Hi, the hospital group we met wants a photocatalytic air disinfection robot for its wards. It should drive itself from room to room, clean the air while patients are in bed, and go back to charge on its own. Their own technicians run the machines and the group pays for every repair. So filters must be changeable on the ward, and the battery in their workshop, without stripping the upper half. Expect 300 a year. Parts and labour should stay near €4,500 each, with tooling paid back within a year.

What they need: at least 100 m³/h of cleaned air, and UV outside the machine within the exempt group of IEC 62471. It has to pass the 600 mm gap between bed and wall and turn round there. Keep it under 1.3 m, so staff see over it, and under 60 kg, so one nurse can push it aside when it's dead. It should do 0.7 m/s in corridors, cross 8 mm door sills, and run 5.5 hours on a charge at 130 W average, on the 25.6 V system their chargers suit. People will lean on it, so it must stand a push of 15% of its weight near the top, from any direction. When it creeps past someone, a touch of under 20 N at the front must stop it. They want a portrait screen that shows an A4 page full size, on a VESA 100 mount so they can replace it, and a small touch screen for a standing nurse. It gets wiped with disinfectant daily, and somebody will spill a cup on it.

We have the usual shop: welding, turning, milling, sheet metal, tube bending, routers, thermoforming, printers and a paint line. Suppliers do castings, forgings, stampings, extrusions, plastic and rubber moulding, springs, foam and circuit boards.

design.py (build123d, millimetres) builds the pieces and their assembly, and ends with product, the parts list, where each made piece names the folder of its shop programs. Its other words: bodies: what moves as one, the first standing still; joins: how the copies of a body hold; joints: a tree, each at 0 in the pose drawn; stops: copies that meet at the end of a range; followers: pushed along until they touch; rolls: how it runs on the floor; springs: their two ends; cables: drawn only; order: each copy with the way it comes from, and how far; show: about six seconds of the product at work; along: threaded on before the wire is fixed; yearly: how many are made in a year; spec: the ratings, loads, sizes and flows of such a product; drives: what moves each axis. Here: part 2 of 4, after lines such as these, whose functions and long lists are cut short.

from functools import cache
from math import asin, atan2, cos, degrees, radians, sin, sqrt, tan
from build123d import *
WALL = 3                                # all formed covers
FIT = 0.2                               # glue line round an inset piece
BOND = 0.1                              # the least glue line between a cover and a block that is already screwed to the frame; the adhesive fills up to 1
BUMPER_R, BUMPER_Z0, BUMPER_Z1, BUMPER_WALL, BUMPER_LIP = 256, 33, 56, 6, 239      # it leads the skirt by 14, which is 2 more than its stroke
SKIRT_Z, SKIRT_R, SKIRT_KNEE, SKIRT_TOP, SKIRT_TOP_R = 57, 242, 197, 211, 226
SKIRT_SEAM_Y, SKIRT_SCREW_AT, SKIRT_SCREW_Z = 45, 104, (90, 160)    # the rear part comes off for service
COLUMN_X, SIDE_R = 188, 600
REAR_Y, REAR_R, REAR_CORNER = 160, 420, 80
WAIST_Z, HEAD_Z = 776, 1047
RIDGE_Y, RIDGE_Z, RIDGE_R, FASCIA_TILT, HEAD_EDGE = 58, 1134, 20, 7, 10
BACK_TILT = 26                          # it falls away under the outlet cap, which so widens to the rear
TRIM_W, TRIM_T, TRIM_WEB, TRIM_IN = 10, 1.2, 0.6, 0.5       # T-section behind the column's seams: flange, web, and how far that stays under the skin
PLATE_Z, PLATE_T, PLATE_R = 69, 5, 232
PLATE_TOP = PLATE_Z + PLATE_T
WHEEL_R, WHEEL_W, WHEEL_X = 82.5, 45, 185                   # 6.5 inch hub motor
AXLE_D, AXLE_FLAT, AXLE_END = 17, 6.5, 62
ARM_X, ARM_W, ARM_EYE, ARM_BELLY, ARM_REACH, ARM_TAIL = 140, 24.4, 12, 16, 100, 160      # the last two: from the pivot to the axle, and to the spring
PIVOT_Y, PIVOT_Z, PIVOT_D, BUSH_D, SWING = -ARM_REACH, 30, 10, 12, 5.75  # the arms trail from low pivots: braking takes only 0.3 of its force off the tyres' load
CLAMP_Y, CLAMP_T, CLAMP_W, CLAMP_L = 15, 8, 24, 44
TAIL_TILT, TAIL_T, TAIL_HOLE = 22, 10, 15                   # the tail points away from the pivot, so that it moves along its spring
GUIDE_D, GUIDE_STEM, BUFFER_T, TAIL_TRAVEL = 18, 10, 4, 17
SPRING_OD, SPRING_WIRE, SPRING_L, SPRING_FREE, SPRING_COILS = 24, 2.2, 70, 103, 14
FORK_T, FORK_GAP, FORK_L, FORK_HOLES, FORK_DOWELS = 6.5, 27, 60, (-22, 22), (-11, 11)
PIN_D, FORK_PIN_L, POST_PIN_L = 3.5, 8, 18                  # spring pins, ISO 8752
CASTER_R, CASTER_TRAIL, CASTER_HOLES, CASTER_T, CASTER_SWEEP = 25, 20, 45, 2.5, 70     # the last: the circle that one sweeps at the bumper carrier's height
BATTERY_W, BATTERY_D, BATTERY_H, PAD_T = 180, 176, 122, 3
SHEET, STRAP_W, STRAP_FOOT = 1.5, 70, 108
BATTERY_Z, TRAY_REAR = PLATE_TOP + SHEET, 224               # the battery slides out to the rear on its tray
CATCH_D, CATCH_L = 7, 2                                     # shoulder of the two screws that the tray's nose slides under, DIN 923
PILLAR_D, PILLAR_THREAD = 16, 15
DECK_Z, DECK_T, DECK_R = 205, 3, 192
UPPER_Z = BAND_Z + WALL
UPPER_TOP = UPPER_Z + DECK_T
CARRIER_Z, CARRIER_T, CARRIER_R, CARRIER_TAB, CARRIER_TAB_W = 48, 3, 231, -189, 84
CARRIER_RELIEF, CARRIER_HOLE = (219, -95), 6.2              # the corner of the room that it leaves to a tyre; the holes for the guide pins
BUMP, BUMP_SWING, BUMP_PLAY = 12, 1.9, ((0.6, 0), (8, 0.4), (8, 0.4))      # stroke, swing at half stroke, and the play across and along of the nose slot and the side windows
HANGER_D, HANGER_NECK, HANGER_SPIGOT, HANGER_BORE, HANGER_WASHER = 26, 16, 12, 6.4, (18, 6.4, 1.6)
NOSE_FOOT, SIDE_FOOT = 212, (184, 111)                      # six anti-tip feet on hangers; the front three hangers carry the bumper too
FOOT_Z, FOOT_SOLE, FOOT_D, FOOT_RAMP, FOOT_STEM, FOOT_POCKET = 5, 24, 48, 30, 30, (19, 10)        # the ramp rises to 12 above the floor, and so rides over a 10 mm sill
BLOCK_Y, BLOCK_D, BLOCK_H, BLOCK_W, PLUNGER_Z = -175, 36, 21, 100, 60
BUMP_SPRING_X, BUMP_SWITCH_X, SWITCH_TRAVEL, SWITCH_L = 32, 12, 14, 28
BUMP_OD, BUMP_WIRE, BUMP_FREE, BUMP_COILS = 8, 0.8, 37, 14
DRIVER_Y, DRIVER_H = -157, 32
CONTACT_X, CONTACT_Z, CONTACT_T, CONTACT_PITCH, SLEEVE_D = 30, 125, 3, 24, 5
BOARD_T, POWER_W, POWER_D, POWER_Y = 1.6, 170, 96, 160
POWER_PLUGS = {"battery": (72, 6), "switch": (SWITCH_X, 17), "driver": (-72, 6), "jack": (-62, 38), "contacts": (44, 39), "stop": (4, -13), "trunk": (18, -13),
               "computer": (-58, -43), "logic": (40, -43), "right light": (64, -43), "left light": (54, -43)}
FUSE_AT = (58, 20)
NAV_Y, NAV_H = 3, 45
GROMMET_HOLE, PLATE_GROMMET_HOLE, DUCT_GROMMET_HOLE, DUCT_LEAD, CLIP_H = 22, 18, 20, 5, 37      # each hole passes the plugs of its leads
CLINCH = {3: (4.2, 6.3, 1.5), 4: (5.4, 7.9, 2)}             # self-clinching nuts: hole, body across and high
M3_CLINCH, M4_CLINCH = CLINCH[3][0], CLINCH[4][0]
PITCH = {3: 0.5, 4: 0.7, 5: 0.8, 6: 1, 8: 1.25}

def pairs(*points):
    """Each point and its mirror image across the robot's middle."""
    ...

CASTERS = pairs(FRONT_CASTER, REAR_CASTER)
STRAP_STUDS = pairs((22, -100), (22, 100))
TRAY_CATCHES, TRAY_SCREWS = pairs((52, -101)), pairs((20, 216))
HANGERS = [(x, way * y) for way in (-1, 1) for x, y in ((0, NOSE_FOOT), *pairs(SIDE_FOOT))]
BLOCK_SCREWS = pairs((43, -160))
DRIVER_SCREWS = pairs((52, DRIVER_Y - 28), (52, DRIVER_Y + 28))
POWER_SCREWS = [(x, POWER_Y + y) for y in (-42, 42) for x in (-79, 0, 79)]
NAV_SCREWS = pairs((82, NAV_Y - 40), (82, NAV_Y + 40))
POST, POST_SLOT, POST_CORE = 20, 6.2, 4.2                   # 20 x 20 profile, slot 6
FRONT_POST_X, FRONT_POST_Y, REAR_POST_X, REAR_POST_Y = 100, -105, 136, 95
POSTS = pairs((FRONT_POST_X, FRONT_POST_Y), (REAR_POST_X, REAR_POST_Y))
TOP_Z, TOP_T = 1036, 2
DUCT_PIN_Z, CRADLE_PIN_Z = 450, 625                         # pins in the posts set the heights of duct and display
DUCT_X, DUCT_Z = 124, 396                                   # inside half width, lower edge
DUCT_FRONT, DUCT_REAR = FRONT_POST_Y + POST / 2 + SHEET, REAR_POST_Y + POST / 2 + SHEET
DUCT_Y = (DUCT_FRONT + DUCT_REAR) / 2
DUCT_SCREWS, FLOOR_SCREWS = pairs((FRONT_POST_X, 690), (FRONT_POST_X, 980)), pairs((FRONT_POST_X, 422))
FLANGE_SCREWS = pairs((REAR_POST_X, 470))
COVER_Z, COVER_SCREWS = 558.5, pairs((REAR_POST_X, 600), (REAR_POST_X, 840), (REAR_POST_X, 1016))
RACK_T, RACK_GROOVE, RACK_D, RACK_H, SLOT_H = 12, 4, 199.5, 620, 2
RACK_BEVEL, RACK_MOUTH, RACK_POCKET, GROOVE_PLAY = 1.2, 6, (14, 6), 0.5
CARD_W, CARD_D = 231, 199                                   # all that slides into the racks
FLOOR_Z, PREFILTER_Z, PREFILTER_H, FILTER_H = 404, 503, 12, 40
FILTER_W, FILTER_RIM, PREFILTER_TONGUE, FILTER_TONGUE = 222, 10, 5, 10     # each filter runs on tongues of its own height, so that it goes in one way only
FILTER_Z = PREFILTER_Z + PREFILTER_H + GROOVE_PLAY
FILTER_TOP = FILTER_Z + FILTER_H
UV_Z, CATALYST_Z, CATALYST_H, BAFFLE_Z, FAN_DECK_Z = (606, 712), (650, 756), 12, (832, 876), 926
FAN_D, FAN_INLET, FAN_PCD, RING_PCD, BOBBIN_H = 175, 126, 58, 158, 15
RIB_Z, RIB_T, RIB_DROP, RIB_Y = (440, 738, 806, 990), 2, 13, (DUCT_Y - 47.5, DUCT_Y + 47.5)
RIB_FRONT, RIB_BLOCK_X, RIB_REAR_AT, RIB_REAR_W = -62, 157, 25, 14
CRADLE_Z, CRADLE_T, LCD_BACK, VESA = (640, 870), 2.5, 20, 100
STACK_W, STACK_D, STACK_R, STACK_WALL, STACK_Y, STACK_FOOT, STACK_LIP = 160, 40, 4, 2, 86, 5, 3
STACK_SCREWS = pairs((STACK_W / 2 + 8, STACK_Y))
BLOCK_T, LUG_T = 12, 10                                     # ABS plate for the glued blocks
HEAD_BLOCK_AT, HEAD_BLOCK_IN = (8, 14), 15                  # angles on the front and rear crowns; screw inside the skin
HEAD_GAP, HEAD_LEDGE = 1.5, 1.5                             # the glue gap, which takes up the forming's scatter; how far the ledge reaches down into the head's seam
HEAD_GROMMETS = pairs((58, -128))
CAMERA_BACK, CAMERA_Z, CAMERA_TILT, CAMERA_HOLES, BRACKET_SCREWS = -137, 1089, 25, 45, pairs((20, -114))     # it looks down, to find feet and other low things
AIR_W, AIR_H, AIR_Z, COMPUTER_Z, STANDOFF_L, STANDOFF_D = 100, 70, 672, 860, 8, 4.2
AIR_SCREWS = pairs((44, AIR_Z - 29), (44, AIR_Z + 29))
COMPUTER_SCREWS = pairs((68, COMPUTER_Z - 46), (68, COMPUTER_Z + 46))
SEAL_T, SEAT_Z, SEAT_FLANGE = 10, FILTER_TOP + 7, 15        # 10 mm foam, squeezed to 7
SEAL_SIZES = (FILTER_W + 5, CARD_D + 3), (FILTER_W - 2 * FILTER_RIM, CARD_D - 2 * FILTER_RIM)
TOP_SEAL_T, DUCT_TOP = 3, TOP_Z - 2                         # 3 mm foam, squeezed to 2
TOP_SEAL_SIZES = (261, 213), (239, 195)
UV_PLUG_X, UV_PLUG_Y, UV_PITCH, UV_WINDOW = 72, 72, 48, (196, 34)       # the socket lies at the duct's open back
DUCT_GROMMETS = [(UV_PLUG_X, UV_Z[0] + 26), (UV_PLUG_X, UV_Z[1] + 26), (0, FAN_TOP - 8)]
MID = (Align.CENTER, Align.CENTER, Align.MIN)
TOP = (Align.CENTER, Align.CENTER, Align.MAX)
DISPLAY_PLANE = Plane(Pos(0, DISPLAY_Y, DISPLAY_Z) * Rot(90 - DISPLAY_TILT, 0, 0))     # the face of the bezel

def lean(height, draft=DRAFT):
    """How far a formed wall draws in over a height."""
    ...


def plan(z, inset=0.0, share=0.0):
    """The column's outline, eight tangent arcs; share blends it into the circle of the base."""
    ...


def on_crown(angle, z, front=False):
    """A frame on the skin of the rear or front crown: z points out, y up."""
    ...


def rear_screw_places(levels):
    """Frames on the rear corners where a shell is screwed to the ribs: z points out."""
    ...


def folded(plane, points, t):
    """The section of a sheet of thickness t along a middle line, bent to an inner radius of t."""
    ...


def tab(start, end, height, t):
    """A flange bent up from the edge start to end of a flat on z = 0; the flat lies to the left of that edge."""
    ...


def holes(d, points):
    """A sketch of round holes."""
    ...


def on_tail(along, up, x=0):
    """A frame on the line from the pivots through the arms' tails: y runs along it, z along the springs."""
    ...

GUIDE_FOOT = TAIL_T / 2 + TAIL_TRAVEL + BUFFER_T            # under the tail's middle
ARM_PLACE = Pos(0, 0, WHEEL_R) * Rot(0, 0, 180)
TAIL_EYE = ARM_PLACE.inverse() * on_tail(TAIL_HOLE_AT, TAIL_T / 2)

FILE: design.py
def arm_side():
    """The swing arm seen from the side, about the axle: tail, axle seat, and the crank down to the pivot eye."""
    eye_y, eye_z, seat = ARM_REACH, PIVOT_Z - WHEEL_R, AXLE_FLAT - 0.3
    tail = [tuple((ARM_PLACE.inverse() * on_tail(ARM_TAIL + along, up * TAIL_T / 2)).position)[1:] for along, up in ((15, 1), (15, -1), (-16, -1))]
    root = tail[0][0] + (tail[0][1] - seat) / tan(radians(TAIL_TILT))
    with BuildSketch() as side:
        with BuildLine():
            Polyline((eye_y, eye_z + ARM_EYE), (74, eye_z + ARM_EYE), (26, seat), (root, seat), *tail, (-28, -ARM_BELLY), (22, -ARM_BELLY), (70, eye_z - ARM_EYE), (eye_y, eye_z - ARM_EYE))
            ThreePointArc((eye_y, eye_z - ARM_EYE), (eye_y + ARM_EYE, eye_z), (eye_y, eye_z + ARM_EYE))
        make_face()
        fillet(side.vertices().filter_by(lambda v: -40 < v.X < 80), 5.5)
        with Locations((0, AXLE_D / 2)):
            SlotCenterToCenter(AXLE_D, AXLE_D, rotation=90, mode=Mode.SUBTRACT)
    return side.sketch


def make_swing_arm():
    with BuildPart() as arm:
        extrude(Plane.YZ * arm_side(), ARM_W / 2, both=True)
        with Locations(Plane.YZ.shift_origin((0, ARM_REACH, PIVOT_Z - WHEEL_R))):
            Hole(BUSH_D / 2)
        chamfer(arm.edges().filter_by(GeomType.CIRCLE).filter_by(lambda e: abs(e.radius - BUSH_D / 2) < 0.01), 0.4)
        extrude(holes(6, [(0, -CLAMP_Y), (0, CLAMP_Y)]), 30, both=True, mode=Mode.SUBTRACT)
        with Locations(TAIL_EYE):
            Hole(TAIL_HOLE / 2, TAIL_T)
    return arm.part


def make_axle_clamp():
    """Bears on the axle's flat, 0.3 clear of the arm, and takes the motor's reaction."""
    with BuildPart() as clamp:
        with BuildSketch():
            RectangleRounded(CLAMP_W, CLAMP_L, 3)
            add(holes(6.6, [(0, -CLAMP_Y), (0, CLAMP_Y)]), mode=Mode.SUBTRACT)
        extrude(amount=CLAMP_T)
    return clamp.part


def tapped_hole(d, thread):
    """A blind tapped hole that goes down from z = 0, with its core drilled three pitches deeper."""
    core, deep = d - PITCH[d], thread + 3 * PITCH[d]
    with BuildPart() as hole:
        with BuildSketch(Plane.XZ):
            Polygon((0, 0), (0, -deep - 0.3 * core), (core / 2, -deep), (core / 2, -thread), (d / 2, -thread), (d / 2, 0), align=None)
        revolve(axis=Axis.Z)
    return hole.part


GUIDE_STEP = 2 * GUIDE_FOOT
GUIDE_SEAT = GUIDE_FOOT + TAIL_T / 2 + SPRING_L
GUIDE_HEAD_D, GUIDE_HEAD_T, GUIDE_THREAD = 25, 4, 12
BUFFER_D, BUFFER_BORE = GUIDE_D + 1, GUIDE_STEM - 0.4       # tight on the guide


def make_spring_guide():
    with BuildPart() as guide:
        Cylinder(GUIDE_STEM / 2, GUIDE_STEP, align=MID)
        with Locations((0, 0, GUIDE_STEP)):
            Cylinder(GUIDE_D / 2, GUIDE_SEAT - GUIDE_STEP, align=MID)
        with Locations((0, 0, GUIDE_SEAT)):
            Cylinder(GUIDE_HEAD_D / 2, GUIDE_HEAD_T, align=MID)
        chamfer([guide.edges().sort_by(Axis.Z)[0], guide.edges().sort_by(Axis.Z)[-1]], 0.5)
        add(Rot(180, 0, 0) * tapped_hole(6, GUIDE_THREAD), mode=Mode.SUBTRACT)
    return guide.part


def ring(outer, inner, height):
    with BuildPart() as part:
        Cylinder(outer / 2, height, align=MID)
        Cylinder(inner / 2, height, align=MID, mode=Mode.SUBTRACT)
    return part.part


def make_arm_buffer():
    return ring(BUFFER_D, BUFFER_BORE, BUFFER_T)


def make_arm_spring():
    return ring(SPRING_OD, SPRING_OD - 2 * SPRING_WIRE, SPRING_L)


def make_bumper_spring():
    return ring(BUMP_OD, BUMP_OD - 2 * BUMP_WIRE, BUMP_FITTED)


def round_post(length):
    with BuildPart() as post:
        Cylinder(PILLAR_D / 2, length, align=MID)
        chamfer(post.edges().filter_by(GeomType.CIRCLE), 0.5)
        for end in (Pos(0, 0, length), Rot(180, 0, 0)):
            add(end * tapped_hole(6, PILLAR_THREAD), mode=Mode.SUBTRACT)
    return post.part


PILLAR_L, SPACER_L = DECK_Z - PLATE_TOP, UPPER_Z - DECK_Z - DECK_T


def make_pillar():
    return round_post(PILLAR_L)


def make_deck_spacer():
    return round_post(SPACER_L)


def make_battery_tray():
    """Carries the battery and the power board. With the rear skirt off and two screws out, it slides out between the rear pillars.
    Every lead behind the battery is unplugged there, at the board, the battery or the service panel, and laid aside round its pillar."""
    side, edge, board = BATTERY_W / 2 - 1, BATTERY_D / 2 - 6, POWER_W / 2
    (x, y), slot = TRAY_CATCHES[0], CATCH_D / 2 + FIT
    half = [(x - slot - 2, -STRAP_FOOT), (x - slot, y - 2), (x - slot, y + slot), (x + slot, y + slot), (x + slot, y - 2), (x + slot + 2, -STRAP_FOOT), (64, -STRAP_FOOT), (64, -92), (board, -92),
            (board, -edge), (side, -edge), (side, edge), (board, edge), (board, POWER_Y + POWER_D / 2), (30, TRAY_REAR)]
    with BuildPart() as tray:
        with BuildSketch():
            Polygon(*half, *((-x, y) for x, y in half[::-1]), align=None)
            for d, points in ((4, STRAP_STUDS), (STANDOFF_D, POWER_SCREWS), (5.5, TRAY_SCREWS)):
                add(holes(d, points), mode=Mode.SUBTRACT)
        extrude(amount=SHEET)
        for way in (1, -1):
            add(tab((way * side, -way * edge), (way * side, way * edge), 20, SHEET))
    return tray.part


def make_battery_strap():
    t, leg, top = SHEET, BATTERY_D / 2 + 0.5 + SHEET / 2, BATTERY_H + PAD_T + SHEET / 2
    with BuildPart() as strap:
        extrude(folded(Plane.YZ, [(-STRAP_FOOT, t / 2), (-leg, t / 2), (-leg, top), (leg, top), (leg, t / 2), (STRAP_FOOT, t / 2)], t), STRAP_W / 2, both=True)
        extrude(holes(4.8, STRAP_STUDS), t, mode=Mode.SUBTRACT)
    return strap.part


PAD_W, PAD_L = 60, 160


def make_battery_pad():         # 4 mm soft foam, squeezed to 3 under the strap
    with BuildPart() as pad:
        with BuildSketch():
            RectangleRounded(PAD_W, PAD_L, 4)
        extrude(amount=PAD_T + 1)
    return pad.part


def make_bumper_carrier():
    """It slides on the nose hanger and floats on the side ones. A touch on a flank swings it about the far hanger, and so draws the tab back too."""
    t, half = CARRIER_T, CARRIER_TAB_W / 2
    with BuildPart() as carrier:
        with BuildSketch():
            Circle(BUMPER_R - BUMPER_WALL - 1.2)
            Circle(CARRIER_R, mode=Mode.SUBTRACT)
            with Locations((0, -2)):
                Rectangle(2 * BUMPER_R, BUMPER_R, align=(Align.CENTER, Align.MIN), mode=Mode.SUBTRACT)
            with Locations((0, CARRIER_TAB - 2 * t)):
                Rectangle(CARRIER_TAB_W, 36, align=(Align.CENTER, Align.MAX))
            with Locations(*pairs((SIDE_FOOT[0] + 6, -SIDE_FOOT[1] - BUMP / 2))):
                RectangleRounded(44, 44, 8)
            with Locations(*pairs((SIDE_FOOT[0] + 20, CARRIER_RELIEF[1]))):
                Rectangle(24, 12, align=(Align.CENTER, Align.MAX))
            with Locations((0, CARRIER_RELIEF[1])):
                RectangleRounded(2 * CARRIER_RELIEF[0], BUMPER_R, 8, align=(Align.CENTER, Align.MIN), mode=Mode.SUBTRACT)
            with Locations(*((x, y - BUMP / 2) for x, y in CASTERS[:2])):
                SlotCenterToCenter(BUMP, CASTER_SWEEP, rotation=90, mode=Mode.SUBTRACT)
            for (x, y), (across, along) in zip(HANGERS, BUMP_PLAY):
                with Locations((x, y - BUMP / 2)):
                    RectangleRounded(HANGER_NECK + across, HANGER_NECK + BUMP + along, HANGER_NECK / 2, mode=Mode.SUBTRACT)
        extrude(amount=t)
        add(tab((half, CARRIER_TAB - 2 * t), (-half, CARRIER_TAB - 2 * t), PLATE_Z - 2 - CARRIER_Z, t))
        with BuildSketch(Plane.XZ.offset(-CARRIER_TAB)):
            with Locations(*pairs((BUMP_SPRING_X, PLUNGER_Z - CARRIER_Z))):
                Circle(CARRIER_HOLE / 2)
        extrude(amount=t, mode=Mode.SUBTRACT)
    return carrier.part


HANGER_PLAY = 0.2
FOOT_H = CARRIER_Z - HANGER_PLAY - FOOT_Z
HANGER_L, SPIGOT_L, NECK_L = PLATE_Z - FOOT_Z - FOOT_POCKET[1], FOOT_H - FOOT_POCKET[1], CARRIER_T + 2 * HANGER_PLAY
FOOT_BORE, FOOT_RIM = HANGER_SPIGOT + 0.1, lean((FOOT_D - FOOT_SOLE) / 2, FOOT_RAMP)
FOOT_PROFILE = [(FOOT_SOLE, 0), (FOOT_D, FOOT_RIM), (FOOT_D, FOOT_RIM + 4), (FOOT_STEM, FOOT_RIM + 13), (FOOT_STEM, FOOT_H - 0.5), (FOOT_STEM - 1, FOOT_H)]      # diameter, height


def make_bumper_hanger():
    """Its spigot carries an anti-tip foot. In front, its greased neck guides the carrier and ends its travel. A knock goes through its broad top into the base plate."""
    with BuildPart() as hanger:
        for d, z in ((HANGER_SPIGOT, 0), (HANGER_NECK, SPIGOT_L), (HANGER_D, SPIGOT_L + NECK_L)):
            with Locations((0, 0, z)):
                Cylinder(d / 2, HANGER_L - z, align=MID)
        chamfer(hanger.edges().sort_by(Axis.Z)[0], 0.5)
        Hole(HANGER_BORE / 2)
    return hanger.part


def make_anti_tip_foot():
    """It hangs clear of the floor, and meets it when a push has rocked the robot by 3 to 4 degrees. The bumper's carrier slides on the front three."""
    with BuildPart() as foot:
        with BuildSketch(Plane.XZ):
            Polygon((0, 0), *((d / 2, z) for d, z in FOOT_PROFILE), (0, FOOT_H), align=None)
        revolve(axis=Axis.Z)
        Hole(FOOT_BORE / 2)
        Cylinder(FOOT_POCKET[0] / 2, FOOT_POCKET[1], align=MID, mode=Mode.SUBTRACT)
    return foot.part


BUMP_SEAT, BUMP_PIN_DEEP, BUMP_PIN_L = 15, 24, 45
BUMP_FITTED = BLOCK_Y + BUMP_SEAT - CARRIER_TAB


def make_bumper_block():
    """Seats the bumper's springs and guide pins; its two switch pockets are shut by the base plate."""
    with BuildPart() as block:
        with BuildSketch():
            with Locations((0, BLOCK_Y + BLOCK_D / 2)):
                RectangleRounded(BLOCK_W, BLOCK_D, 3)
            add(holes(4.5, BLOCK_SCREWS), mode=Mode.SUBTRACT)
        extrude(amount=-BLOCK_H)
        with Locations(*pairs((BUMP_SWITCH_X, BLOCK_Y + BLOCK_D / 2, 0))):
            Box(12.4, SWITCH_L + 0.4, 18.2, align=TOP, mode=Mode.SUBTRACT)
            Box(6, BLOCK_D, 15, align=TOP, mode=Mode.SUBTRACT)
        for d, deep in ((BUMP_OD + 0.8, BUMP_SEAT), (4.15, BUMP_PIN_DEEP)):
            with BuildSketch(Plane.XZ.offset(-BLOCK_Y)):
                with Locations(*pairs((BUMP_SPRING_X, PLUNGER_Z - PLATE_Z))):
                    Circle(d / 2)
            extrude(amount=-deep, mode=Mode.SUBTRACT)
    return block.part


def make_skirt_lug():
    """It reaches across the seam, and is bonded inside the front skirt while it is screwed to the rear one. x points out at its screw, y to the rear."""
    r = SKIRT_R - lean(max(SKIRT_SCREW_Z) - SKIRT_Z) - WALL - 0.05
    with BuildPart() as lug:
        with BuildSketch():
            with Locations((0, 10)):
                Rectangle(LUG_T, 48, align=Align.MAX)
            with Locations((-r, 0)):
                Circle(r, mode=Mode.INTERSECT)
        extrude(amount=BLOCK_T / 2, both=True)
        with Locations(Plane((0, 0, 0), z_dir=(1, 0, 0))):
            Hole(INSERT_D / 2, LUG_T)
    return lug.part


def make_charge_contact():
    with BuildPart() as contact:
        with BuildSketch():
            RectangleRounded(40, 16, 3)
        extrude(amount=CONTACT_T)
        with Locations(*pairs((CONTACT_PITCH / 2, 0, CONTACT_T))):
            CounterSinkHole(3.4 / 2, 6.8 / 2, counter_sink_angle=90)
    return contact.part


def make_power_board():
    with BuildPart() as board:
        with BuildSketch():
            RectangleRounded(POWER_W, POWER_D, 3)
            add(holes(3.2, [(x, y - POWER_Y) for x, y in POWER_SCREWS]), mode=Mode.SUBTRACT)
            add(holes(2.4, [FUSE_AT]), mode=Mode.SUBTRACT)      # the pegs of the fuse holder and of the stop button's socket
            add(holes(1.27, [(POWER_PLUGS["stop"][0] + x, POWER_PLUGS["stop"][1] + 1.96) for x in (-4.5, 4.5)]), mode=Mode.SUBTRACT)
        extrude(amount=BOARD_T)
    return board.part


# ---------------------------------------------------------------- frame and air unit
POST_L, POST_THREAD = TOP_Z - UPPER_TOP, 14


def post_outline():
    """20 x 20 profile with a 6 mm T-slot in each face."""
    a, s = POST / 2, POST_SLOT / 2
    side = [(a, -a + 1), (a, -s), (a - 1.8, -s), (a - 1.8, -5.5), (6.6, -5.5), (3.9, -2.8), (3.9, 2.8), (6.6, 5.5), (a - 1.8, 5.5), (a - 1.8, s), (a, s), (a, a - 1)]
    return [(x * c - y * n, x * n + y * c) for c, n in ((1, 0), (0, 1), (-1, 0), (0, -1)) for x, y in side]


def make_post():
    with BuildPart() as post:
        with BuildSketch():
            Polygon(*post_outline(), align=None)
            Circle(POST_CORE / 2, mode=Mode.SUBTRACT)
        extrude(amount=POST_L)
        with Locations((0, 0, 0), (0, 0, POST_L - POST_THREAD)):
            Cylinder(5 / 2, POST_THREAD, align=MID, mode=Mode.SUBTRACT)
        for plane, z in ((Plane.XZ, DUCT_PIN_Z), (Plane.YZ, CRADLE_PIN_Z)):
            extrude(plane * holes(PIN_D, [(0, z - UPPER_TOP)]), POST, both=True, mode=Mode.SUBTRACT)
    return post.part


RIB_SCREWS = [(y, z) for z in RIB_Z for y in RIB_Y]
RACK_SCREWS = [*((y, 590) for y in RIB_Y), (DUCT_Y, 960)]      # the upper one lies in an upright slot, so that the rack can grow


def make_duct():
    t = SHEET
    wall, front, rear, wing = DUCT_X + t / 2, DUCT_FRONT - t / 2, DUCT_REAR - t / 2, REAR_POST_X + POST / 2
    with BuildPart() as duct:
        extrude(folded(Plane.XY.offset(DUCT_Z), [(-wing, rear), (-wall, rear), (-wall, front), (wall, front), (wall, rear), (wing, rear)], t), DUCT_TOP - DUCT_Z, dir=(0, 0, 1))
        for d, points in ((4.5, DUCT_SCREWS + FLOOR_SCREWS), (PIN_D + FIT, pairs((FRONT_POST_X, DUCT_PIN_Z))), (STANDOFF_D, AIR_SCREWS + COMPUTER_SCREWS), (DUCT_GROMMET_HOLE, DUCT_GROMMETS)):
            extrude(Plane.XZ * holes(d, points), DUCT_X, mode=Mode.SUBTRACT)
        for d, points in ((4.5, FLANGE_SCREWS + COVER_SCREWS), (PIN_D + FIT, pairs((REAR_POST_X, DUCT_PIN_Z)))):
            extrude(Plane.XZ * holes(d, points), -DUCT_X, mode=Mode.SUBTRACT)
        with BuildSketch(Plane.YZ):
            add([holes(M4_CLINCH, RIB_SCREWS), holes(4.5, RACK_SCREWS[:2])])
            with Locations(RACK_SCREWS[2]):
                SlotOverall(9, 4.5, rotation=90)
        extrude(amount=wing, both=True, mode=Mode.SUBTRACT)
    return duct.part


def make_duct_cover():
    with BuildPart() as cover:
        with BuildSketch():
            with Locations((0, COVER_Z)):
                RectangleRounded(2 * REAR_POST_X + POST, DUCT_TOP - COVER_Z, 3, align=(Align.CENTER, Align.MIN))
            add(holes(4.5, COVER_SCREWS), mode=Mode.SUBTRACT)
        extrude(amount=SHEET)
    return cover.part


def rack_grooves():
    """Lower edge and height of each groove."""
    runners = [(PREFILTER_Z, PREFILTER_TONGUE), (FILTER_Z, FILTER_TONGUE), *((z, CATALYST_H) for z in CATALYST_Z)]
    return [*((z, SLOT_H) for z in (FLOOR_Z, SEAT_Z + SHEET - SLOT_H, *UV_Z, *BAFFLE_Z, FAN_DECK_Z)), *((z, height + GROOVE_PLAY) for z, height in runners)]


def groove_outline(z, height):
    """A groove with flared mouths, which runs out past both ends of the rack."""
    straight, end = RACK_D / 2 - RACK_MOUTH, RACK_D / 2 + RACK_MOUTH
    half = [(straight, z), (end, z - RACK_MOUTH / 2), (end, z + height + RACK_MOUTH / 2), (straight, z + height)]
    return half + [(-x, y) for x, y in half[::-1]]


def on_rack(points):
    return [(y - DUCT_Y, z) for y, z in points]


def make_rack():
    """Lines a side of the duct; filters, catalysts, arrays and baffles slide into its grooves."""
    with BuildPart() as rack:
        with Locations((0, DUCT_Z, 0)):
            Box(RACK_D, RACK_H, RACK_T, align=(Align.CENTER, Align.MIN, Align.MIN))
        chamfer(rack.edges().filter_by(Axis.Y).group_by(Axis.Z)[0], RACK_BEVEL)        # clears the duct's bend
        with BuildSketch(Plane.XY.offset(RACK_T)):
            for groove in rack_grooves():
                Polygon(*groove_outline(*groove), align=None)
        extrude(amount=-RACK_GROOVE, mode=Mode.SUBTRACT)
        extrude(holes(RACK_POCKET[0], on_rack(RIB_SCREWS)), RACK_POCKET[1], mode=Mode.SUBTRACT)        # clear of the ribs' nuts
        extrude(holes(3.2, on_rack(RACK_SCREWS)), RACK_T, mode=Mode.SUBTRACT)
    return rack.part


def make_duct_floor():
    wide, front = DUCT_X - RACK_T - 1, DUCT_FRONT - DUCT_Y
    with BuildPart() as floor:
        with BuildSketch():
            with Locations((0, CARD_D / 2)):
                Rectangle(CARD_W, CARD_D - 5, align=(Align.CENTER, Align.MAX))
                Rectangle(2 * wide, CARD_D / 2 - front - 2 * SHEET, align=(Align.CENTER, Align.MAX))
        extrude(amount=SHEET)
        add(tab((-wide, front + 2 * SHEET), (wide, front + 2 * SHEET), 28, SHEET))
        extrude(Plane.XZ * holes(4.5, [(x, z - FLOOR_Z) for x, z in FLOOR_SCREWS]), -front, mode=Mode.SUBTRACT)
    return floor.part


def make_filter_seat():
    """It backs the filter's seal; its flanges stiffen the two bars that span from rack to rack."""
    half, edge = FILTER_W / 2, CARD_D / 2 - 2 * SHEET
    with BuildPart() as seat:
        with BuildSketch():
            Rectangle(CARD_W, 2 * edge - 4)
            Rectangle(FILTER_W, 2 * edge)
            RectangleRounded(*SEAL_SIZES[1], 3, mode=Mode.SUBTRACT)
        extrude(amount=SHEET)
        for way in (1, -1):
            add(tab((way * half, way * edge), (-way * half, way * edge), SEAT_FLANGE, SHEET))
    return seat.part


def make_filter_seal():
    """Soft semi-closed EPDM foam (5 kPa) with a slip film: 40 N on the fine filter's rim, 25 N to draw it. Its edge presses on racks, duct and cover."""
    with BuildPart() as seal:
        with BuildSketch():
            RectangleRounded(*SEAL_SIZES[0], 3)
            RectangleRounded(*SEAL_SIZES[1], 3, mode=Mode.SUBTRACT)
        extrude(amount=SEAL_T)
    return seal.part


def make_duct_seal():
    """Foam under the top deck, notched round the posts; the upper edges of duct and cover press into it."""
    with BuildPart() as seal:
        with BuildSketch():
            Rectangle(*TOP_SEAL_SIZES[0])
            RectangleRounded(*TOP_SEAL_SIZES[1], 3, mode=Mode.SUBTRACT)
            with Locations(*((x, y - DUCT_Y) for x, y in POSTS)):
                Rectangle(POST, POST, mode=Mode.SUBTRACT)
        extrude(amount=TOP_SEAL_T)
    return seal.part


def make_light_baffle():
    with BuildPart() as baffle:
        with BuildSketch():
            RectangleRounded(CARD_W, CARD_D, 3)
            with Locations(*pairs((54, -55))):
                RectangleRounded(100, 74, 6, mode=Mode.SUBTRACT)
        extrude(amount=SHEET)
    return baffle.part


RING_SCREWS = [(RING_PCD / 2 * cos(radians(a)), RING_PCD / 2 * sin(radians(a))) for a in (45, 135, 225, 315)]
BOBBINS = [(FAN_PCD / 2 * cos(radians(a)), DUCT_Y + FAN_PCD / 2 * sin(radians(a))) for a in (45, 135, 225, 315)]


def make_fan_deck():
    with BuildPart() as deck:
        with BuildSketch():
            RectangleRounded(CARD_W, CARD_D, 3)
            Circle(FAN_INLET / 2 + 8, mode=Mode.SUBTRACT)
            add(holes(M3_CLINCH, RING_SCREWS), mode=Mode.SUBTRACT)
        extrude(amount=SHEET)
    return deck.part


def make_uv_array():
    """A ladder of four bars of LEDs, which the air passes between."""
    with BuildPart() as board:
        with BuildSketch():
            RectangleRounded(CARD_W, CARD_D, 3)
            with GridLocations(0, UV_PITCH, 1, 3):
                RectangleRounded(*UV_WINDOW, 4, mode=Mode.SUBTRACT)
        extrude(amount=BOARD_T)
    return board.part


def make_air_board():
    with BuildPart() as board:
        with BuildSketch():
            RectangleRounded(AIR_W, AIR_H, 3)
            add(holes(3.2, [(x, z - AIR_Z) for x, z in AIR_SCREWS]), mode=Mode.SUBTRACT)
        extrude(amount=BOARD_T)
    return board.part


RIB_MIDDLE = RIB_DROP + RIB_T       # the three flanges' holes lie this far above the rib's underside


def make_side_rib():
    """Reaches from the duct to the covers: one flange for the duct, one for the front shell, one for the rear shell. It lies upside down on the left."""
    t, inner, high = RIB_T, DUCT_X + SHEET + 2 * RIB_T, RIB_MIDDLE + 10
    corner = Plane(rear_screw_places([0])[0] * Pos(0, 0, -WALL - 0.3))
    rear = [corner.from_local_coords((u, 0, -2 * t)) for u in (-RIB_REAR_W / 2, RIB_REAR_W / 2)]
    back = [corner.from_local_coords((u, 0, -2 * t - 8)) for u in (-RIB_REAR_W / 2, RIB_REAR_W / 2)]
    front = RIB_FRONT + 2 * t
    with BuildPart() as rib:
        with BuildSketch():
            Polygon((inner, -54), (140, -54), (140, front), (168, front), (168, -54), (179, -50), (182, 0), (179, 60), (160, 76), *((p.X, p.Y) for p in (back[0], *rear, back[1])),
                    (149, 90), (149, 72), (inner, 72), align=None)
        extrude(amount=t)
        add(tab((inner, 72), (inner, -54), high, t))
        add(tab((140, front), (168, front), high, t))
        add(tab(rear[0], rear[1], high, t))
        with Locations(Pos(0, 0, RIB_MIDDLE) * corner.location):
            Cylinder(M4_CLINCH / 2, 5 * t, mode=Mode.SUBTRACT)
        with Locations(*(Plane((inner - 1.5 * t, y, RIB_MIDDLE), z_dir=(1, 0, 0)) for y in RIB_Y), Plane((RIB_BLOCK_X, RIB_FRONT, RIB_MIDDLE), z_dir=(0, 1, 0))):
            Cylinder(4.5 / 2, 3 * t, mode=Mode.SUBTRACT)
    return rib.part


INSERT_D, INSERT_L = 5, 8       # the hole, and the insert's body under its knurl
ROUTED_R = 3.5                  # inside corners of the pieces that are routed from plate


def make_shell_block():
    """It is screwed to its rib first, and the front shell is then bonded to it where it stands on its seams. Its insert takes the screw from behind."""
    heel, step = RIB_BLOCK_X - 7, RIB_BLOCK_X + 6
    with BuildPart() as block:
        with BuildSketch() as outline:
            Polygon((heel, RIB_FRONT), (heel, RIB_FRONT - 14), (step, RIB_FRONT - 14), (step, RIB_FRONT - 30), (COLUMN_X, RIB_FRONT - 30), (COLUMN_X, RIB_FRONT), align=None)
            fillet(outline.vertices().sort_by_distance((step, RIB_FRONT - 14, 0))[0], ROUTED_R)
            with Locations((COLUMN_X - SIDE_R, 0)):
                Circle(SIDE_R - WALL - BOND, mode=Mode.INTERSECT)
        extrude(amount=BLOCK_T / 2, both=True)
        with Locations(Plane((RIB_BLOCK_X, RIB_FRONT, 0), z_dir=(0, 1, 0))):
            Hole(INSERT_D / 2, 14)
    return block.part


HEAD_BLOCK_PLACES = [on_crown(side * angle, HEAD_Z, front) for angle, front in zip(HEAD_BLOCK_AT, (True, False)) for side in (1, -1)]
HEAD_SCREWS = [tuple((place * Pos(0, 0, -HEAD_BLOCK_IN)).position)[:2] for place in HEAD_BLOCK_PLACES]
HEAD_BLOCK_DROP, HEAD_BLOCK_BACK = HEAD_Z - TOP_Z - TOP_T, 12

def make_head_block():
    """It is screwed to the top deck first. The head's rim stands on its ledge, which sets the height, and the wall is bonded to its face across a gap.
    The groove over the ledge takes spare adhesive. x points out, y up, from the head's lower edge."""
    wall, inner, tip, groove = -WALL - HEAD_GAP, -HEAD_BLOCK_IN - 7, -TRIM_IN, 2 * ROUTED_R - BOND
    hollows = (-HEAD_BLOCK_IN + 4, HEAD_BLOCK_BACK), (wall - 0.5, -HEAD_LEDGE)
    with BuildPart() as block:
        with BuildSketch() as outline:
            with BuildLine():
                Polyline((wall - 0.5, groove), (wall - lean(groove), groove), (wall - lean(27), 27), (wall - 2.5, 31), (hollows[0][0], 31), hollows[0], (inner, HEAD_BLOCK_BACK),
                         (inner, -HEAD_BLOCK_DROP), (wall - 3.5, -HEAD_BLOCK_DROP), hollows[1], (tip, -HEAD_LEDGE), (tip, -BOND), (wall - 0.5, -BOND))
                ThreePointArc((wall - 0.5, -BOND), (wall - 0.5 - ROUTED_R, ROUTED_R - BOND), (wall - 0.5, groove))
            make_face()
            fillet([outline.vertices().sort_by_distance((x, y, 0))[0] for x, y in hollows], ROUTED_R)
        extrude(amount=BLOCK_T / 2, both=True)
        with Locations(Plane((-HEAD_BLOCK_IN, -HEAD_BLOCK_DROP, 0), z_dir=(0, -1, 0))):
            Hole(INSERT_D / 2, HEAD_BLOCK_DROP + HEAD_BLOCK_BACK + 4)
    return block.part


def make_door_lug():
    """It reaches into the door's opening, and is bonded inside the rear shell while it is screwed to the door."""
    with BuildPart() as lug:
        with BuildSketch():
            with Locations((0, 8)):
                RectangleRounded(16, 32, 2)
            Circle(INSERT_D / 2, mode=Mode.SUBTRACT)
        extrude(amount=LUG_T)
    return lug.part


STOP_NOSE, STOP_RIM = DUCT_Y + CARD_D / 2 + 0.3, 8
STOP_L = REAR_Y - WALL - 0.05 - STOP_NOSE
MAGNET_Z, MAGNET_IN, MAGNET_D, MAGNET_L = FILTER_TOP - 5, 7, 6, 10      # it lies alongside the reed switch, 13 below it


def make_filter_stop():
    """Glued to the door, it keeps the filters in their grooves and carries the interlock's magnet. x runs from the filters to the door, y up from the magnet."""
    with BuildPart() as stop:
        with BuildSketch():
            with Locations((STOP_L / 2, -18)):
                RectangleRounded(STOP_L, 48, 2)
                with Locations((MAGNET_IN - STOP_RIM / 2, 0)):
                    RectangleRounded(STOP_L - STOP_RIM - 2 * MAGNET_IN, 36, ROUTED_R, mode=Mode.SUBTRACT)
            with Locations((MAGNET_IN, 0)):
                Circle((MAGNET_D + 0.1) / 2, mode=Mode.SUBTRACT)
        extrude(amount=BLOCK_T)
    return stop.part


LCD_PLACE = DISPLAY_PLANE.location
VESA_SCREWS = pairs((VESA / 2, -VESA / 2), (VESA / 2, VESA / 2))


def cradle_holes():
    """Where the cradle meets the front posts: along the display, and behind the panel's back."""
    return [tuple(DISPLAY_PLANE.offset(-LCD_BACK).to_local_coords(Vector(0, FRONT_POST_Y, z)))[1:] for z in CRADLE_Z]


def make_display_cradle():
    """A channel on the display's back (VESA 100), whose flanges straddle the front posts and hang on their pins. Built on the panel's back, z toward the viewer."""
    t, side, deep = CRADLE_T, FRONT_POST_X + POST / 2 + CRADLE_T / 2, 100
    (low, low_deep), (high, high_deep) = cradle_holes()
    with BuildPart() as cradle:
        extrude(folded(Plane.XZ, [(-side, -deep), (-side, -t / 2), (side, -t / 2), (side, -deep)], t), 140, both=True)
        with BuildSketch(Plane.YZ):
            Polygon((-140, 0), (-140, low_deep - 8), (low + 20, low_deep - 7), (low + 50, -26), (high - 50, -26), (high - 20, high_deep - 9), (140, high_deep - 7), (140, 0), align=None)
            add(holes(4.5, cradle_holes()), mode=Mode.SUBTRACT)
        extrude(amount=2 * side, both=True, mode=Mode.INTERSECT)
        with BuildSketch(Plane((LCD_PLACE * Pos(0, 0, -LCD_BACK)).inverse() * Plane.YZ.location)):
            with Locations((FRONT_POST_Y + 10, CRADLE_PIN_Z)):
                SlotCenterToCenter(22, PIN_D + FIT)
        extrude(amount=2 * side, both=True, mode=Mode.SUBTRACT)
        extrude(holes(4.5, VESA_SCREWS), -t, mode=Mode.SUBTRACT)
        with BuildSketch():
            with Locations((0, -95), (0, 95)):
                RectangleRounded(150, 50, 10)
        extrude(amount=-t, mode=Mode.SUBTRACT)
    return cradle.part


def stack_outline(grow=0.0):
    with BuildSketch() as outline:
        with Locations((0, STACK_Y)):
            RectangleRounded(STACK_W + 2 * grow, STACK_D + 2 * grow, STACK_R + grow)
    return outline.sketch


def make_top_deck():
    with BuildPart() as deck:
        with BuildSketch():
            add(Face(plan(0, WALL + 2)))
            for d, points in ((5.5, POSTS), (4.5, BOBBINS + HEAD_SCREWS), (M4_CLINCH, STACK_SCREWS + BRACKET_SCREWS), (GROMMET_HOLE, HEAD_GROMMETS)):
                add(holes(d, points), mode=Mode.SUBTRACT)
            add(stack_outline(-STACK_WALL), mode=Mode.SUBTRACT)
        extrude(amount=TOP_T)
    return deck.part


STACK_H = RIDGE_Z + STACK_LIP - lean(STACK_Y - RIDGE_Y, BACK_TILT) - TOP_Z - TOP_T      # at its middle
STACK_TAPE_T, STACK_TAPE_W = 1.5, 9     # foam, squeezed to 1 in the roof's opening


def make_outlet_stack():
    """Leads the clean air from the top deck through the head's roof into the cap; its lip stands evenly above the roof."""
    with BuildPart() as stack:
        extrude(stack_outline() - stack_outline(-STACK_WALL), STACK_H + STACK_D)
        split(bisect_by=Plane(Pos(0, STACK_Y, STACK_H) * Rot(-BACK_TILT, 0, 0)), keep=Keep.BOTTOM)
    return stack.part


def make_stack_seal():
    lip = Plane(Pos(0, STACK_Y, STACK_H) * Rot(-BACK_TILT, 0, 0))
    with BuildPart() as seal:
        extrude(stack_outline(STACK_TAPE_T) - stack_outline(), STACK_H + STACK_D)
        split(bisect_by=lip.offset(-2), keep=Keep.BOTTOM)
        split(bisect_by=lip.offset(-2 - STACK_TAPE_W))
    return seal.part


def make_stack_flange():
    with BuildPart() as flange:
        with BuildSketch():
            with Locations((0, STACK_Y)):
                RectangleRounded(STACK_W + 32, STACK_D + 14, 8)
            add(stack_outline(FIT / 2), mode=Mode.SUBTRACT)
            add(holes(4.5, STACK_SCREWS), mode=Mode.SUBTRACT)
        extrude(amount=STACK_FOOT)
    return flange.part


CAMERA_PLACE = Pos(0, CAMERA_BACK, CAMERA_Z) * Rot(90 + CAMERA_TILT, 0, 0)


def make_camera_bracket():
    t, seat = SHEET, Pos(0, 0, -TOP_Z - TOP_T) * CAMERA_PLACE
    top, knee = ((seat * Pos(0, along, -t / 2)).position for along in (9, -23))
    with BuildPart() as bracket:
        extrude(folded(Plane.YZ, [(top.Y, top.Z), (knee.Y, knee.Z), (knee.Y, t / 2), (knee.Y + 23, t / 2)], t), 32, both=True)
        extrude(holes(4.5, BRACKET_SCREWS), t, mode=Mode.SUBTRACT)
        extrude(seat * holes(3.4, pairs((CAMERA_HOLES / 2, 0))), 2 * t, both=True, mode=Mode.SUBTRACT)
    return bracket.part


# ---------------------------------------------------------------- standard parts
SCREW_HEADS = {"ISO7380": {3: (5.7, 1.65, 2), 4: (7.6, 2.2, 2.5), 5: (9.5, 2.75, 3), 6: (10.5, 3.3, 4)},       # head across, high, key
               "ISO4762": {3: (5.5, 3, 2.5), 4: (7, 4, 3), 5: (8.5, 5, 4), 6: (10, 6, 5)},
               "ISO10642": {3: (6.72, 1.86, 2)}}
TAPPING_HEADS = {2.9: (5.5, 2.4), 4.2: (8, 3.5)}


@cache
def make_screw(name):
    standard, size = name.split(" M")
    d, length = map(int, size.split("x"))
    across, high, key = SCREW_HEADS[standard][d]
    r, tip = across / 2, 0.1 * d
    head = {"ISO7380": [(d / 2, 0), (r, 0), (r, 0.15 * high), (0.9 * r, 0.4 * high), (0.68 * r, 0.76 * high), (0.42 * r, high), (0, high)],
            "ISO4762": [(d / 2, 0), (r, 0), (r, 0.9 * high), (0.9 * r, high), (0, high)],
            "ISO10642": [(d / 2, -high), (r, 0), (0, 0)]}[standard]
    with BuildPart() as screw:
        with BuildSketch(Plane.XZ):
            Polygon((0, -length), (d / 2 - tip, -length), (d / 2, tip - length), *head, align=None)
        revolve(axis=Axis.Z)
        with BuildSketch(Plane.XY.offset(head[-1][1])):
            RegularPolygon(key / 2, 6, major_radius=False)
        extrude(amount=-0.55 * high, mode=Mode.SUBTRACT)
    return screw.part


def make_tapping_screw(name):
    d, length = map(float, name.split()[1].split("x"))
    across, high = TAPPING_HEADS[d]
    with BuildPart() as screw:
        with BuildSketch(Plane.XZ):
            Polygon((0, -length), (0.1 * d, -length), (d / 2, 0.8 * d - length), (d / 2, 0), (across / 2, 0), (across / 2, 0.58 * high), (0.33 * across, high), (0, high), align=None)
        revolve(axis=Axis.Z)
        with Locations((0, 0, high)):
            for turn in (0, 90):
                Box(0.55 * across, 0.12 * across, 0.4 * high, rotation=(0, 0, turn), align=TOP, mode=Mode.SUBTRACT)
    return screw.part


def hexagon(flats, bore, height):
    with BuildPart() as part:
        with BuildSketch():
            RegularPolygon(flats / 2, 6, major_radius=False)
            Circle(bore / 2, mode=Mode.SUBTRACT)
        extrude(amount=height)
    return part.part


def lock_nut(flats, d, high, collar):
    with BuildPart() as nut:
        add(hexagon(flats, d, high))
        add(Pos(0, 0, high) * ring(0.9 * flats, d, collar))
    return nut.part


SHOULDER_L, PIVOT_WASHER = FORK_GAP + 2 * FORK_T, (16, 8.4, 1.6)


def make_pivot_screw():         # ISO 7379, shoulder 10 x 40, M8
    with BuildPart() as screw:
        Cylinder(8, 7, align=MID)
        Cylinder(PIVOT_D / 2 - 0.02, SHOULDER_L, align=TOP)
        Cylinder(4, SHOULDER_L + 13, align=TOP)
        chamfer(screw.edges().filter_by(GeomType.CIRCLE).sort_by(Axis.Z)[0], 0.8)
        with BuildSketch(Plane.XY.offset(7)):
            RegularPolygon(2.5, 6, major_radius=False)
        extrude(amount=-4, mode=Mode.SUBTRACT)
    return screw.part


def make_pivot_bush():
    with BuildPart() as bush:
        Cylinder(9, 1, align=MID)
        Cylinder(BUSH_D / 2 + 0.02, 10, align=TOP)
        Hole(PIVOT_D / 2 + 0.02)
    return bush.part


def make_insert():
    with BuildPart() as insert:
        Cylinder(INSERT_D / 2, INSERT_L, align=TOP)
        Hole(2)
    return insert.part


def make_clinch_nut(d):
    """z = 0 is the sheet's face."""
    shank, across, high = CLINCH[d]
    with BuildPart() as nut:
        Cylinder(across / 2, high, align=MID)
        Cylinder(shank / 2, 0.9, align=TOP)
        Hole(d / 2)
    return nut.part


def make_slot_nut():
    """For slot 6; z = 0 is the profile's face."""
    with BuildPart() as nut:
        with BuildSketch(Plane.XZ):
            half = [(2.9, -0.4), (2.9, -1.8), (5.2, -1.8), (5.2, -3.2), (3.2, -5.2)]
            Polygon(*[(-x, z) for x, z in half], *half[::-1], align=None)
        extrude(amount=5, both=True)
        Hole(2)
    return nut.part


def make_tray_catch():          # DIN 923, M5 x 2
    with BuildPart() as screw:
        Cylinder(5 / 2, 7, align=TOP)
        Cylinder(CATCH_D / 2, CATCH_L, align=MID)
        with Locations((0, 0, CATCH_L)):
            Cylinder(11 / 2, 2.7, align=MID)
        with Locations((0, 0, CATCH_L + 2.7)):
            Box(11, 1.2, 1.3, align=TOP, mode=Mode.SUBTRACT)
    return screw.part


def make_strap_stud():
    with BuildPart() as stud:
        Cylinder(2, 10, align=MID)
        chamfer(stud.edges().sort_by(Axis.Z)[-1], 0.4)
    return stud.part


def spring_pin(length):
    with BuildPart() as pin:
        Cylinder(PIN_D / 2 + 0.02, length, align=MID)
        chamfer(pin.edges().filter_by(GeomType.CIRCLE), 0.3)
        Hole(1)
    return pin.part


def make_guide_pin():
    with BuildPart() as pin:
        Cylinder(2, BUMP_PIN_L, align=MID)
        chamfer(pin.edges().filter_by(GeomType.CIRCLE), 0.4)
    return pin.part


def make_magnet():
    with BuildPart() as magnet:
        Cylinder(MAGNET_D / 2, MAGNET_L, align=MID)
    return magnet.part


def make_grommet(hole, t, bore=None):
    with BuildPart() as grommet:
        Cylinder(hole / 2, t, align=MID)
        with Locations((0, 0, t)):
            Cylinder(hole / 2 + 2.5, 1.5, align=MID)
        Cone(hole / 2 - 0.5, hole / 2 + 0.5, 1.5, align=TOP)
        Hole((bore or hole - 4) / 2)
    return grommet.part


def make_cable_clip():
    with BuildPart() as clip:
        Box(19, 19, 2, align=MID)
        Box(5, 4, CLIP_H, align=MID)
        with Locations((0, 0, CLIP_H)):
            Cylinder(5.2, 4, rotation=(90, 0, 0))
            Cylinder(3.7, 4, rotation=(90, 0, 0), mode=Mode.SUBTRACT)
    return clip.part


def make_fan_bobbin():
    with BuildPart() as bobbin:
        Cylinder(7.5, BOBBIN_H, align=MID)
        Cylinder(2, 5, align=TOP)
        with Locations((0, 0, BOBBIN_H)):
            Hole(2, 6)
    return bobbin.part


# ---------------------------------------------------------------- hub motor, bought; z is the axle, toward the robot's middle
RIM_R, GAP_R, IRON_Z, BEARING_D, BEARING_W, BEARING_Z = 66, 56.7, (-11, 9), 35, 10, (-19.5, 11.5)
TEETH, MAGNETS, COVER_FACE = 27, 30, 17
RIM_BORE_R, BACK_IRON_R = 61, 63.5      # the N35H magnets line a steel ring, which is cast into the rim


def make_hub_axle():
    with BuildPart() as axle:
        with Locations((0, 0, BEARING_Z[0] + 0.5)):
            Cylinder(AXLE_D / 2, AXLE_END - BEARING_Z[0] - 0.5, align=MID)
        with Locations((0, 0, BEARING_Z[0] + BEARING_W)):
            Cylinder(10.5, BEARING_Z[1] - BEARING_Z[0] - BEARING_W, align=MID)
        chamfer(axle.edges().filter_by(GeomType.CIRCLE).sort_by(Axis.Z)[-1], 0.8)
        with Locations((AXLE_FLAT, 0, WHEEL_X - ARM_X - ARM_W / 2)):
            Box(5, AXLE_D, AXLE_END, align=(Align.MIN, Align.CENTER, Align.MIN), mode=Mode.SUBTRACT)
        with Locations((0, 0, AXLE_END)):
            Hole(3.5, 3)                            # the lead is potted here
    return axle.part


def make_hub_stator():
    low, high = IRON_Z
    with BuildPart() as stator:
        with BuildSketch(Plane.XY.offset(low)):
            Circle(38)
            Circle(31, mode=Mode.SUBTRACT)
            with PolarLocations(46, TEETH):
                Rectangle(18, 4)
            with PolarLocations(GAP_R - 1.8, TEETH):
                Rectangle(2.4, 10)
        extrude(amount=high - low)
        with BuildSketch(Plane.XY.offset(-3)):
            Circle(31)
            Circle(10.5, mode=Mode.SUBTRACT)
            with PolarLocations(21, 6):
                Circle(5, mode=Mode.SUBTRACT)
        extrude(amount=5)
    return stator.part


def make_hub_winding():
    low, high = IRON_Z
    with BuildPart() as winding:
        with PolarLocations(46.5, TEETH):
            with Locations((0, 0, (low + high) / 2)):
                Box(13, 8.4, high - low + 7)
                Box(13, 4, high - low, mode=Mode.SUBTRACT)
        add(Pos(0, 0, high + 2) * ring(82, 77, 1.5))
    return winding.part


def make_hub_encoder():         # three Hall sensors and a 1024-line reader on an arc of board
    with BuildPart() as board:
        with BuildSketch(Plane.XY.offset(IRON_Z[1] + 3.5)):
            Circle(53)
            Circle(41.5, mode=Mode.SUBTRACT)
            Polygon((0, 0), (60, -50), (60, 50), align=None, mode=Mode.INTERSECT)
        extrude(amount=1.2)
        with Locations((0, 0, IRON_Z[1] + 4.7)):
            with PolarLocations(48, 3, -24, 72):
                Box(4, 4, 1.2, align=MID)
    return board.part


def make_hub_magnets():
    low, high = IRON_Z
    with BuildPart() as magnets:
        with BuildSketch(Plane.XY.offset(low)):
            Circle(BACK_IRON_R)
            Circle(59.5, mode=Mode.SUBTRACT)
            with PolarLocations(GAP_R + 1.7, MAGNETS):
                Rectangle(2.8, 11)
        extrude(amount=high - low)
    return magnets.part


def make_hub_rim():
    face, seat = -WHEEL_W / 2, BEARING_Z[0]
    with BuildPart() as rim:
        with BuildSketch(Plane.XZ):
            Polygon((0, face), (RIM_R, face), (RIM_R, COVER_FACE), (RIM_BORE_R, COVER_FACE), (RIM_BORE_R, face + 4), (21, face + 4), (21, seat + BEARING_W), (BEARING_D / 2, seat + BEARING_W),
                    (BEARING_D / 2, seat), (14, seat), (14, seat - 1), (0, seat - 1), align=None)
        revolve(axis=Axis.Z)
        with Locations((0, 0, IRON_Z[0])):
            Cylinder(BACK_IRON_R, IRON_Z[1] - IRON_Z[0], align=MID, mode=Mode.SUBTRACT)
    return rim.part


def make_hub_cover():
    face, seat = WHEEL_W / 2, BEARING_Z[1]
    with BuildPart() as cover:
        with BuildSketch(Plane.XZ):
            Polygon((14, face + 1), (14, seat + BEARING_W), (BEARING_D / 2, seat + BEARING_W), (BEARING_D / 2, seat), (21, seat), (21, COVER_FACE), (RIM_R, COVER_FACE),
                    (RIM_R, COVER_FACE + 3), (26, COVER_FACE + 3), (22, face + 1), align=None)
        revolve(axis=Axis.Z)
        with Locations((0, 0, COVER_FACE + 3)):
            with PolarLocations(62.5, 6):           # its screws
                Cylinder(2.8, 2, align=MID)
    return cover.part


def make_hub_tyre():
    with BuildPart() as tyre:
        with BuildSketch(Plane.XZ) as section:
            with Locations(((RIM_R + WHEEL_R) / 2, 0)):
                Rectangle(WHEEL_R - RIM_R, WHEEL_W)
            fillet(section.vertices().group_by(Axis.X)[-1], 8)
            with Locations((WHEEL_R, -7), (WHEEL_R, 7)):
                Rectangle(4, 2.5, mode=Mode.SUBTRACT)
        revolve(axis=Axis.Z)
    return tyre.part


def make_hub_inner_ring():
    return ring(22.8, AXLE_D, BEARING_W)


def make_hub_outer_ring():      # with balls and seals
    return ring(BEARING_D, 23, BEARING_W)


# ---------------------------------------------------------------- caster, bought; z = 0 is its mounting face
CASTER_AXLE = (0, CASTER_TRAIL, CASTER_R - PLATE_Z)


def make_caster_plate():
    with BuildPart() as plate:
        with BuildSketch():
            RectangleRounded(58, 58, 6)
            with GridLocations(CASTER_HOLES, CASTER_HOLES, 2, 2):
                Circle(5.5 / 2, mode=Mode.SUBTRACT)
        extrude(amount=-CASTER_T)
        Cylinder(19, 7, align=TOP)
        Cylinder(5, 13, align=TOP)
        with Locations((0, 0, -10.2)):
            Cylinder(9, 2.8, align=TOP)
    return plate.part


def make_caster_fork():
    with BuildPart() as fork:
        with BuildSketch(Plane.YZ) as side:
            Polygon((-15, -9), (CASTER_TRAIL - 6, CASTER_AXLE[2] - 6), (CASTER_TRAIL + 7, CASTER_AXLE[2] - 6), (CASTER_TRAIL + 7, -30), (15, -9), align=None)
            fillet(side.vertices().group_by(Axis.Y)[0], 5)
        extrude(amount=13, both=True)
        Box(22, 100, 140, mode=Mode.SUBTRACT)
        with Locations((0, 0, -7.1)):
            Cylinder(20, 3, align=TOP)
        with Locations(CASTER_AXLE):
            Cylinder(3, 29, rotation=(0, 90, 0))
        Cylinder(5.05, 11, align=TOP, mode=Mode.SUBTRACT)
    return fork.part


def make_caster_wheel():
    with BuildPart() as wheel:
        Cylinder(CASTER_R, 21.4)
        fillet(wheel.edges().filter_by(GeomType.CIRCLE), 4)
        Hole(3.05)
    return wheel.part


# ---------------------------------------------------------------- fan, bought; z = 0 is the motor's flange
IMPELLER_Z = (-24, -76)


def make_fan_motor():
    with BuildPart() as motor:
        Cylinder(36, 16, align=TOP)
        Cylinder(26, 44, align=TOP)
        Cylinder(4, 54, align=TOP)
        with Locations((0, 0, -50.3)):
            Cylinder(7, 3.7, align=TOP)
        with PolarLocations(FAN_PCD / 2, 4, 45):
            Hole(2, 7)
    return motor.part


def make_fan_impeller():
    back, mouth = IMPELLER_Z
    with BuildPart() as impeller:
        with BuildSketch(Plane.XZ):
            Polygon((4.05, -44.2), (4.05, -50.1), (32, -50.1), (32, back - 2), (FAN_D / 2, back - 2), (FAN_D / 2, back), (26.5, back), (26.5, -44.2), align=None)
            Polygon((66, mouth), (68, mouth), (72, mouth + 6), (FAN_D / 2, mouth + 9), (FAN_D / 2, mouth + 11), (71, mouth + 8), (66, mouth + 2), align=None)
        revolve(axis=Axis.Z)
        with BuildSketch(Plane.XY.offset(back - 1)):
            with PolarLocations(0, 7):
                SlotArc(Edge.make_three_point_arc((54, 0), (67, 24), (68, 51)), 2.4)
        extrude(amount=mouth + 10 - back)
    return impeller.part


def make_inlet_ring():
    with BuildPart() as inlet:
        with BuildSketch(Plane.XZ):
            r = FAN_INLET / 2
            Polygon((r + 8, 0), (RING_PCD / 2 + 6, 0), (RING_PCD / 2 + 6, 1), (r + 8.4, 1), (r + 3.5, 4), (r + 1, 10), (r + 1, 20), (r, 20), (r, 9.8), (r + 2.7, 3.3), align=None)
        revolve(axis=Axis.Z)
        extrude(holes(3.4, RING_SCREWS), 1, mode=Mode.SUBTRACT)
    return inlet.part


# ---------------------------------------------------------------- filters and catalysts, bought
def cassette(height, tongue):
    """A filter's frame, with a tongue along each side and two pull tabs at the back."""
    with BuildPart() as part:
        with BuildSketch():
            RectangleRounded(FILTER_W, CARD_D, 3)
        extrude(amount=height)
        with BuildSketch():
            RectangleRounded(CARD_W, CARD_D, 3)
        extrude(amount=tongue)
        with BuildSketch(Plane.XY.offset(height / 2 - 1)):
            with Locations(*pairs((55, CARD_D / 2 + 8))):
                RectangleRounded(32, 32, 6)
        extrude(amount=2)
        with BuildSketch():
            Rectangle(*SEAL_SIZES[1])
        extrude(amount=height, mode=Mode.SUBTRACT)
    return part.part


def make_prefilter():
    with BuildPart() as prefilter:
        add(cassette(PREFILTER_H, PREFILTER_TONGUE))
        with BuildSketch(Plane.XY.offset(4)):
            with GridLocations(12, 0, 17, 1):
                Rectangle(1.5, CARD_D - 8)
            with GridLocations(0, 45, 1, 3):
                Rectangle(FILTER_W - 8, 3)
        extrude(amount=3)
    return prefilter.part


def make_fine_filter():
    with BuildPart() as fine:
        add(cassette(FILTER_H, FILTER_TONGUE))
        with Locations((0, -CARD_D / 2, FILTER_H)):     # a lead-in that lifts the seal
            Box(CARD_W, 6, 6, rotation=(45, 0, 0), mode=Mode.SUBTRACT)
        with BuildSketch(Plane.XY.offset(2)):
            with GridLocations(7, 0, 28, 1):
                Rectangle(1, CARD_D - 8)
        extrude(amount=FILTER_H - 4)
    return fine.part


def make_catalyst():            # a honeycomb in its elastic rim
    with BuildPart() as catalyst:
        with BuildSketch(mode=Mode.PRIVATE) as rim:
            RectangleRounded(CARD_W, CARD_D, 3)
        cells = [Wire.make_rect(10, 10, Plane(place)) for place in GridLocations(11.5, 11.5, 19, 16)]
        extrude(Face(rim.wire(), cells), CATALYST_H, dir=(0, 0, 1), clean=False)
    return catalyst.part


# ---------------------------------------------------------------- electric units, bought; each socket is a block with a mouth
SOCKET_H = 6


def socket(w=10, d=8):
    """A keyed socket that stands on z = 0; its lead ends on the floor of the mouth."""
    with BuildPart() as part:
        Box(w, d, SOCKET_H, align=MID)
        with Locations((0, 0, SOCKET_H)):
            Box(w - 2, d - 2, 0.5, align=TOP, mode=Mode.SUBTRACT)
    return part.part


BATTERY_SOCKET, BATTERY_DATA = (POWER_PLUGS["battery"][0], BATTERY_D / 2, 96), (POWER_PLUGS["battery"][0], BATTERY_D / 2, 83)


def make_battery():
    with BuildPart() as battery:
        Box(BATTERY_W, BATTERY_D, BATTERY_H, align=MID)
        fillet(battery.edges(), 3)
        for place, size in ((BATTERY_SOCKET, (18, 11)), (BATTERY_DATA, (10, 8))):
            add(Plane(place, x_dir=(1, 0, 0), z_dir=(0, 1, 0)) * socket(*size))
    return battery.part


DRIVER_POWER = {"right": (30, 22), "left": (-30, 22), "supply": (-30, -4)}
DRIVER_SOCKETS = DRIVER_POWER | {"logic": (30, 6), "can": (12, 36), "right drop": (12, 20), "left drop": (-12, 20), "stop": (-30, -28), "halt": (-12, -28)}


def make_wheel_driver():
    with BuildPart() as driver:
        with BuildSketch():
            RectangleRounded(116, 90, 4)
            add(holes(4.5, [(x, y - DRIVER_Y) for x, y in DRIVER_SCREWS]), mode=Mode.SUBTRACT)
        extrude(amount=2)
        Box(90, 90, DRIVER_H, align=MID)
        with Locations((22, -22, DRIVER_H)):
            with GridLocations(6, 0, 7, 1):
                Box(3, 40, 6, align=TOP, mode=Mode.SUBTRACT)
        for name, (x, y) in DRIVER_SOCKETS.items():
            add(Pos(x, y, DRIVER_H) * (socket(14, 10) if name in DRIVER_POWER else socket()))
    return driver.part


NAV_SOCKETS = {"lidar": (36, -40), "can": (22, -40), "camera": (-22, -40), "sonar": (0, -40), "right sonar": (60, -20), "left sonar": (-60, -20), "ethernet": (60, 10),
               "right drop": (52, 40), "dock": (20, 40), "rear sonar": (0, 40), "supply": (-20, 40), "battery": (36, 40), "left drop": (-52, 40)}


def make_navigation_computer():
    with BuildPart() as computer:
        with BuildSketch():
            RectangleRounded(180, 110, 5)
            add(holes(4.5, [(x, y - NAV_Y) for x, y in NAV_SCREWS]), mode=Mode.SUBTRACT)
        extrude(amount=2)
        Box(148, 110, NAV_H, align=MID)
        with Locations((0, 0, NAV_H)):
            with GridLocations(8, 0, 12, 1):
                Box(4, 56, 8, align=TOP, mode=Mode.SUBTRACT)
        for x, y in NAV_SOCKETS.values():
            add(Pos(x, y, NAV_H) * socket())
    return computer.part


COMPUTER_SOCKETS = {"display": (0, 36), "camera": (28, 36), "touch": (42, 36), "right speaker": (56, 36), "left speaker": (-56, 36),
                    "left antenna": (-42, 36), "right antenna": (-28, 36), "ethernet": (56, -36), "supply": (0, -36)}
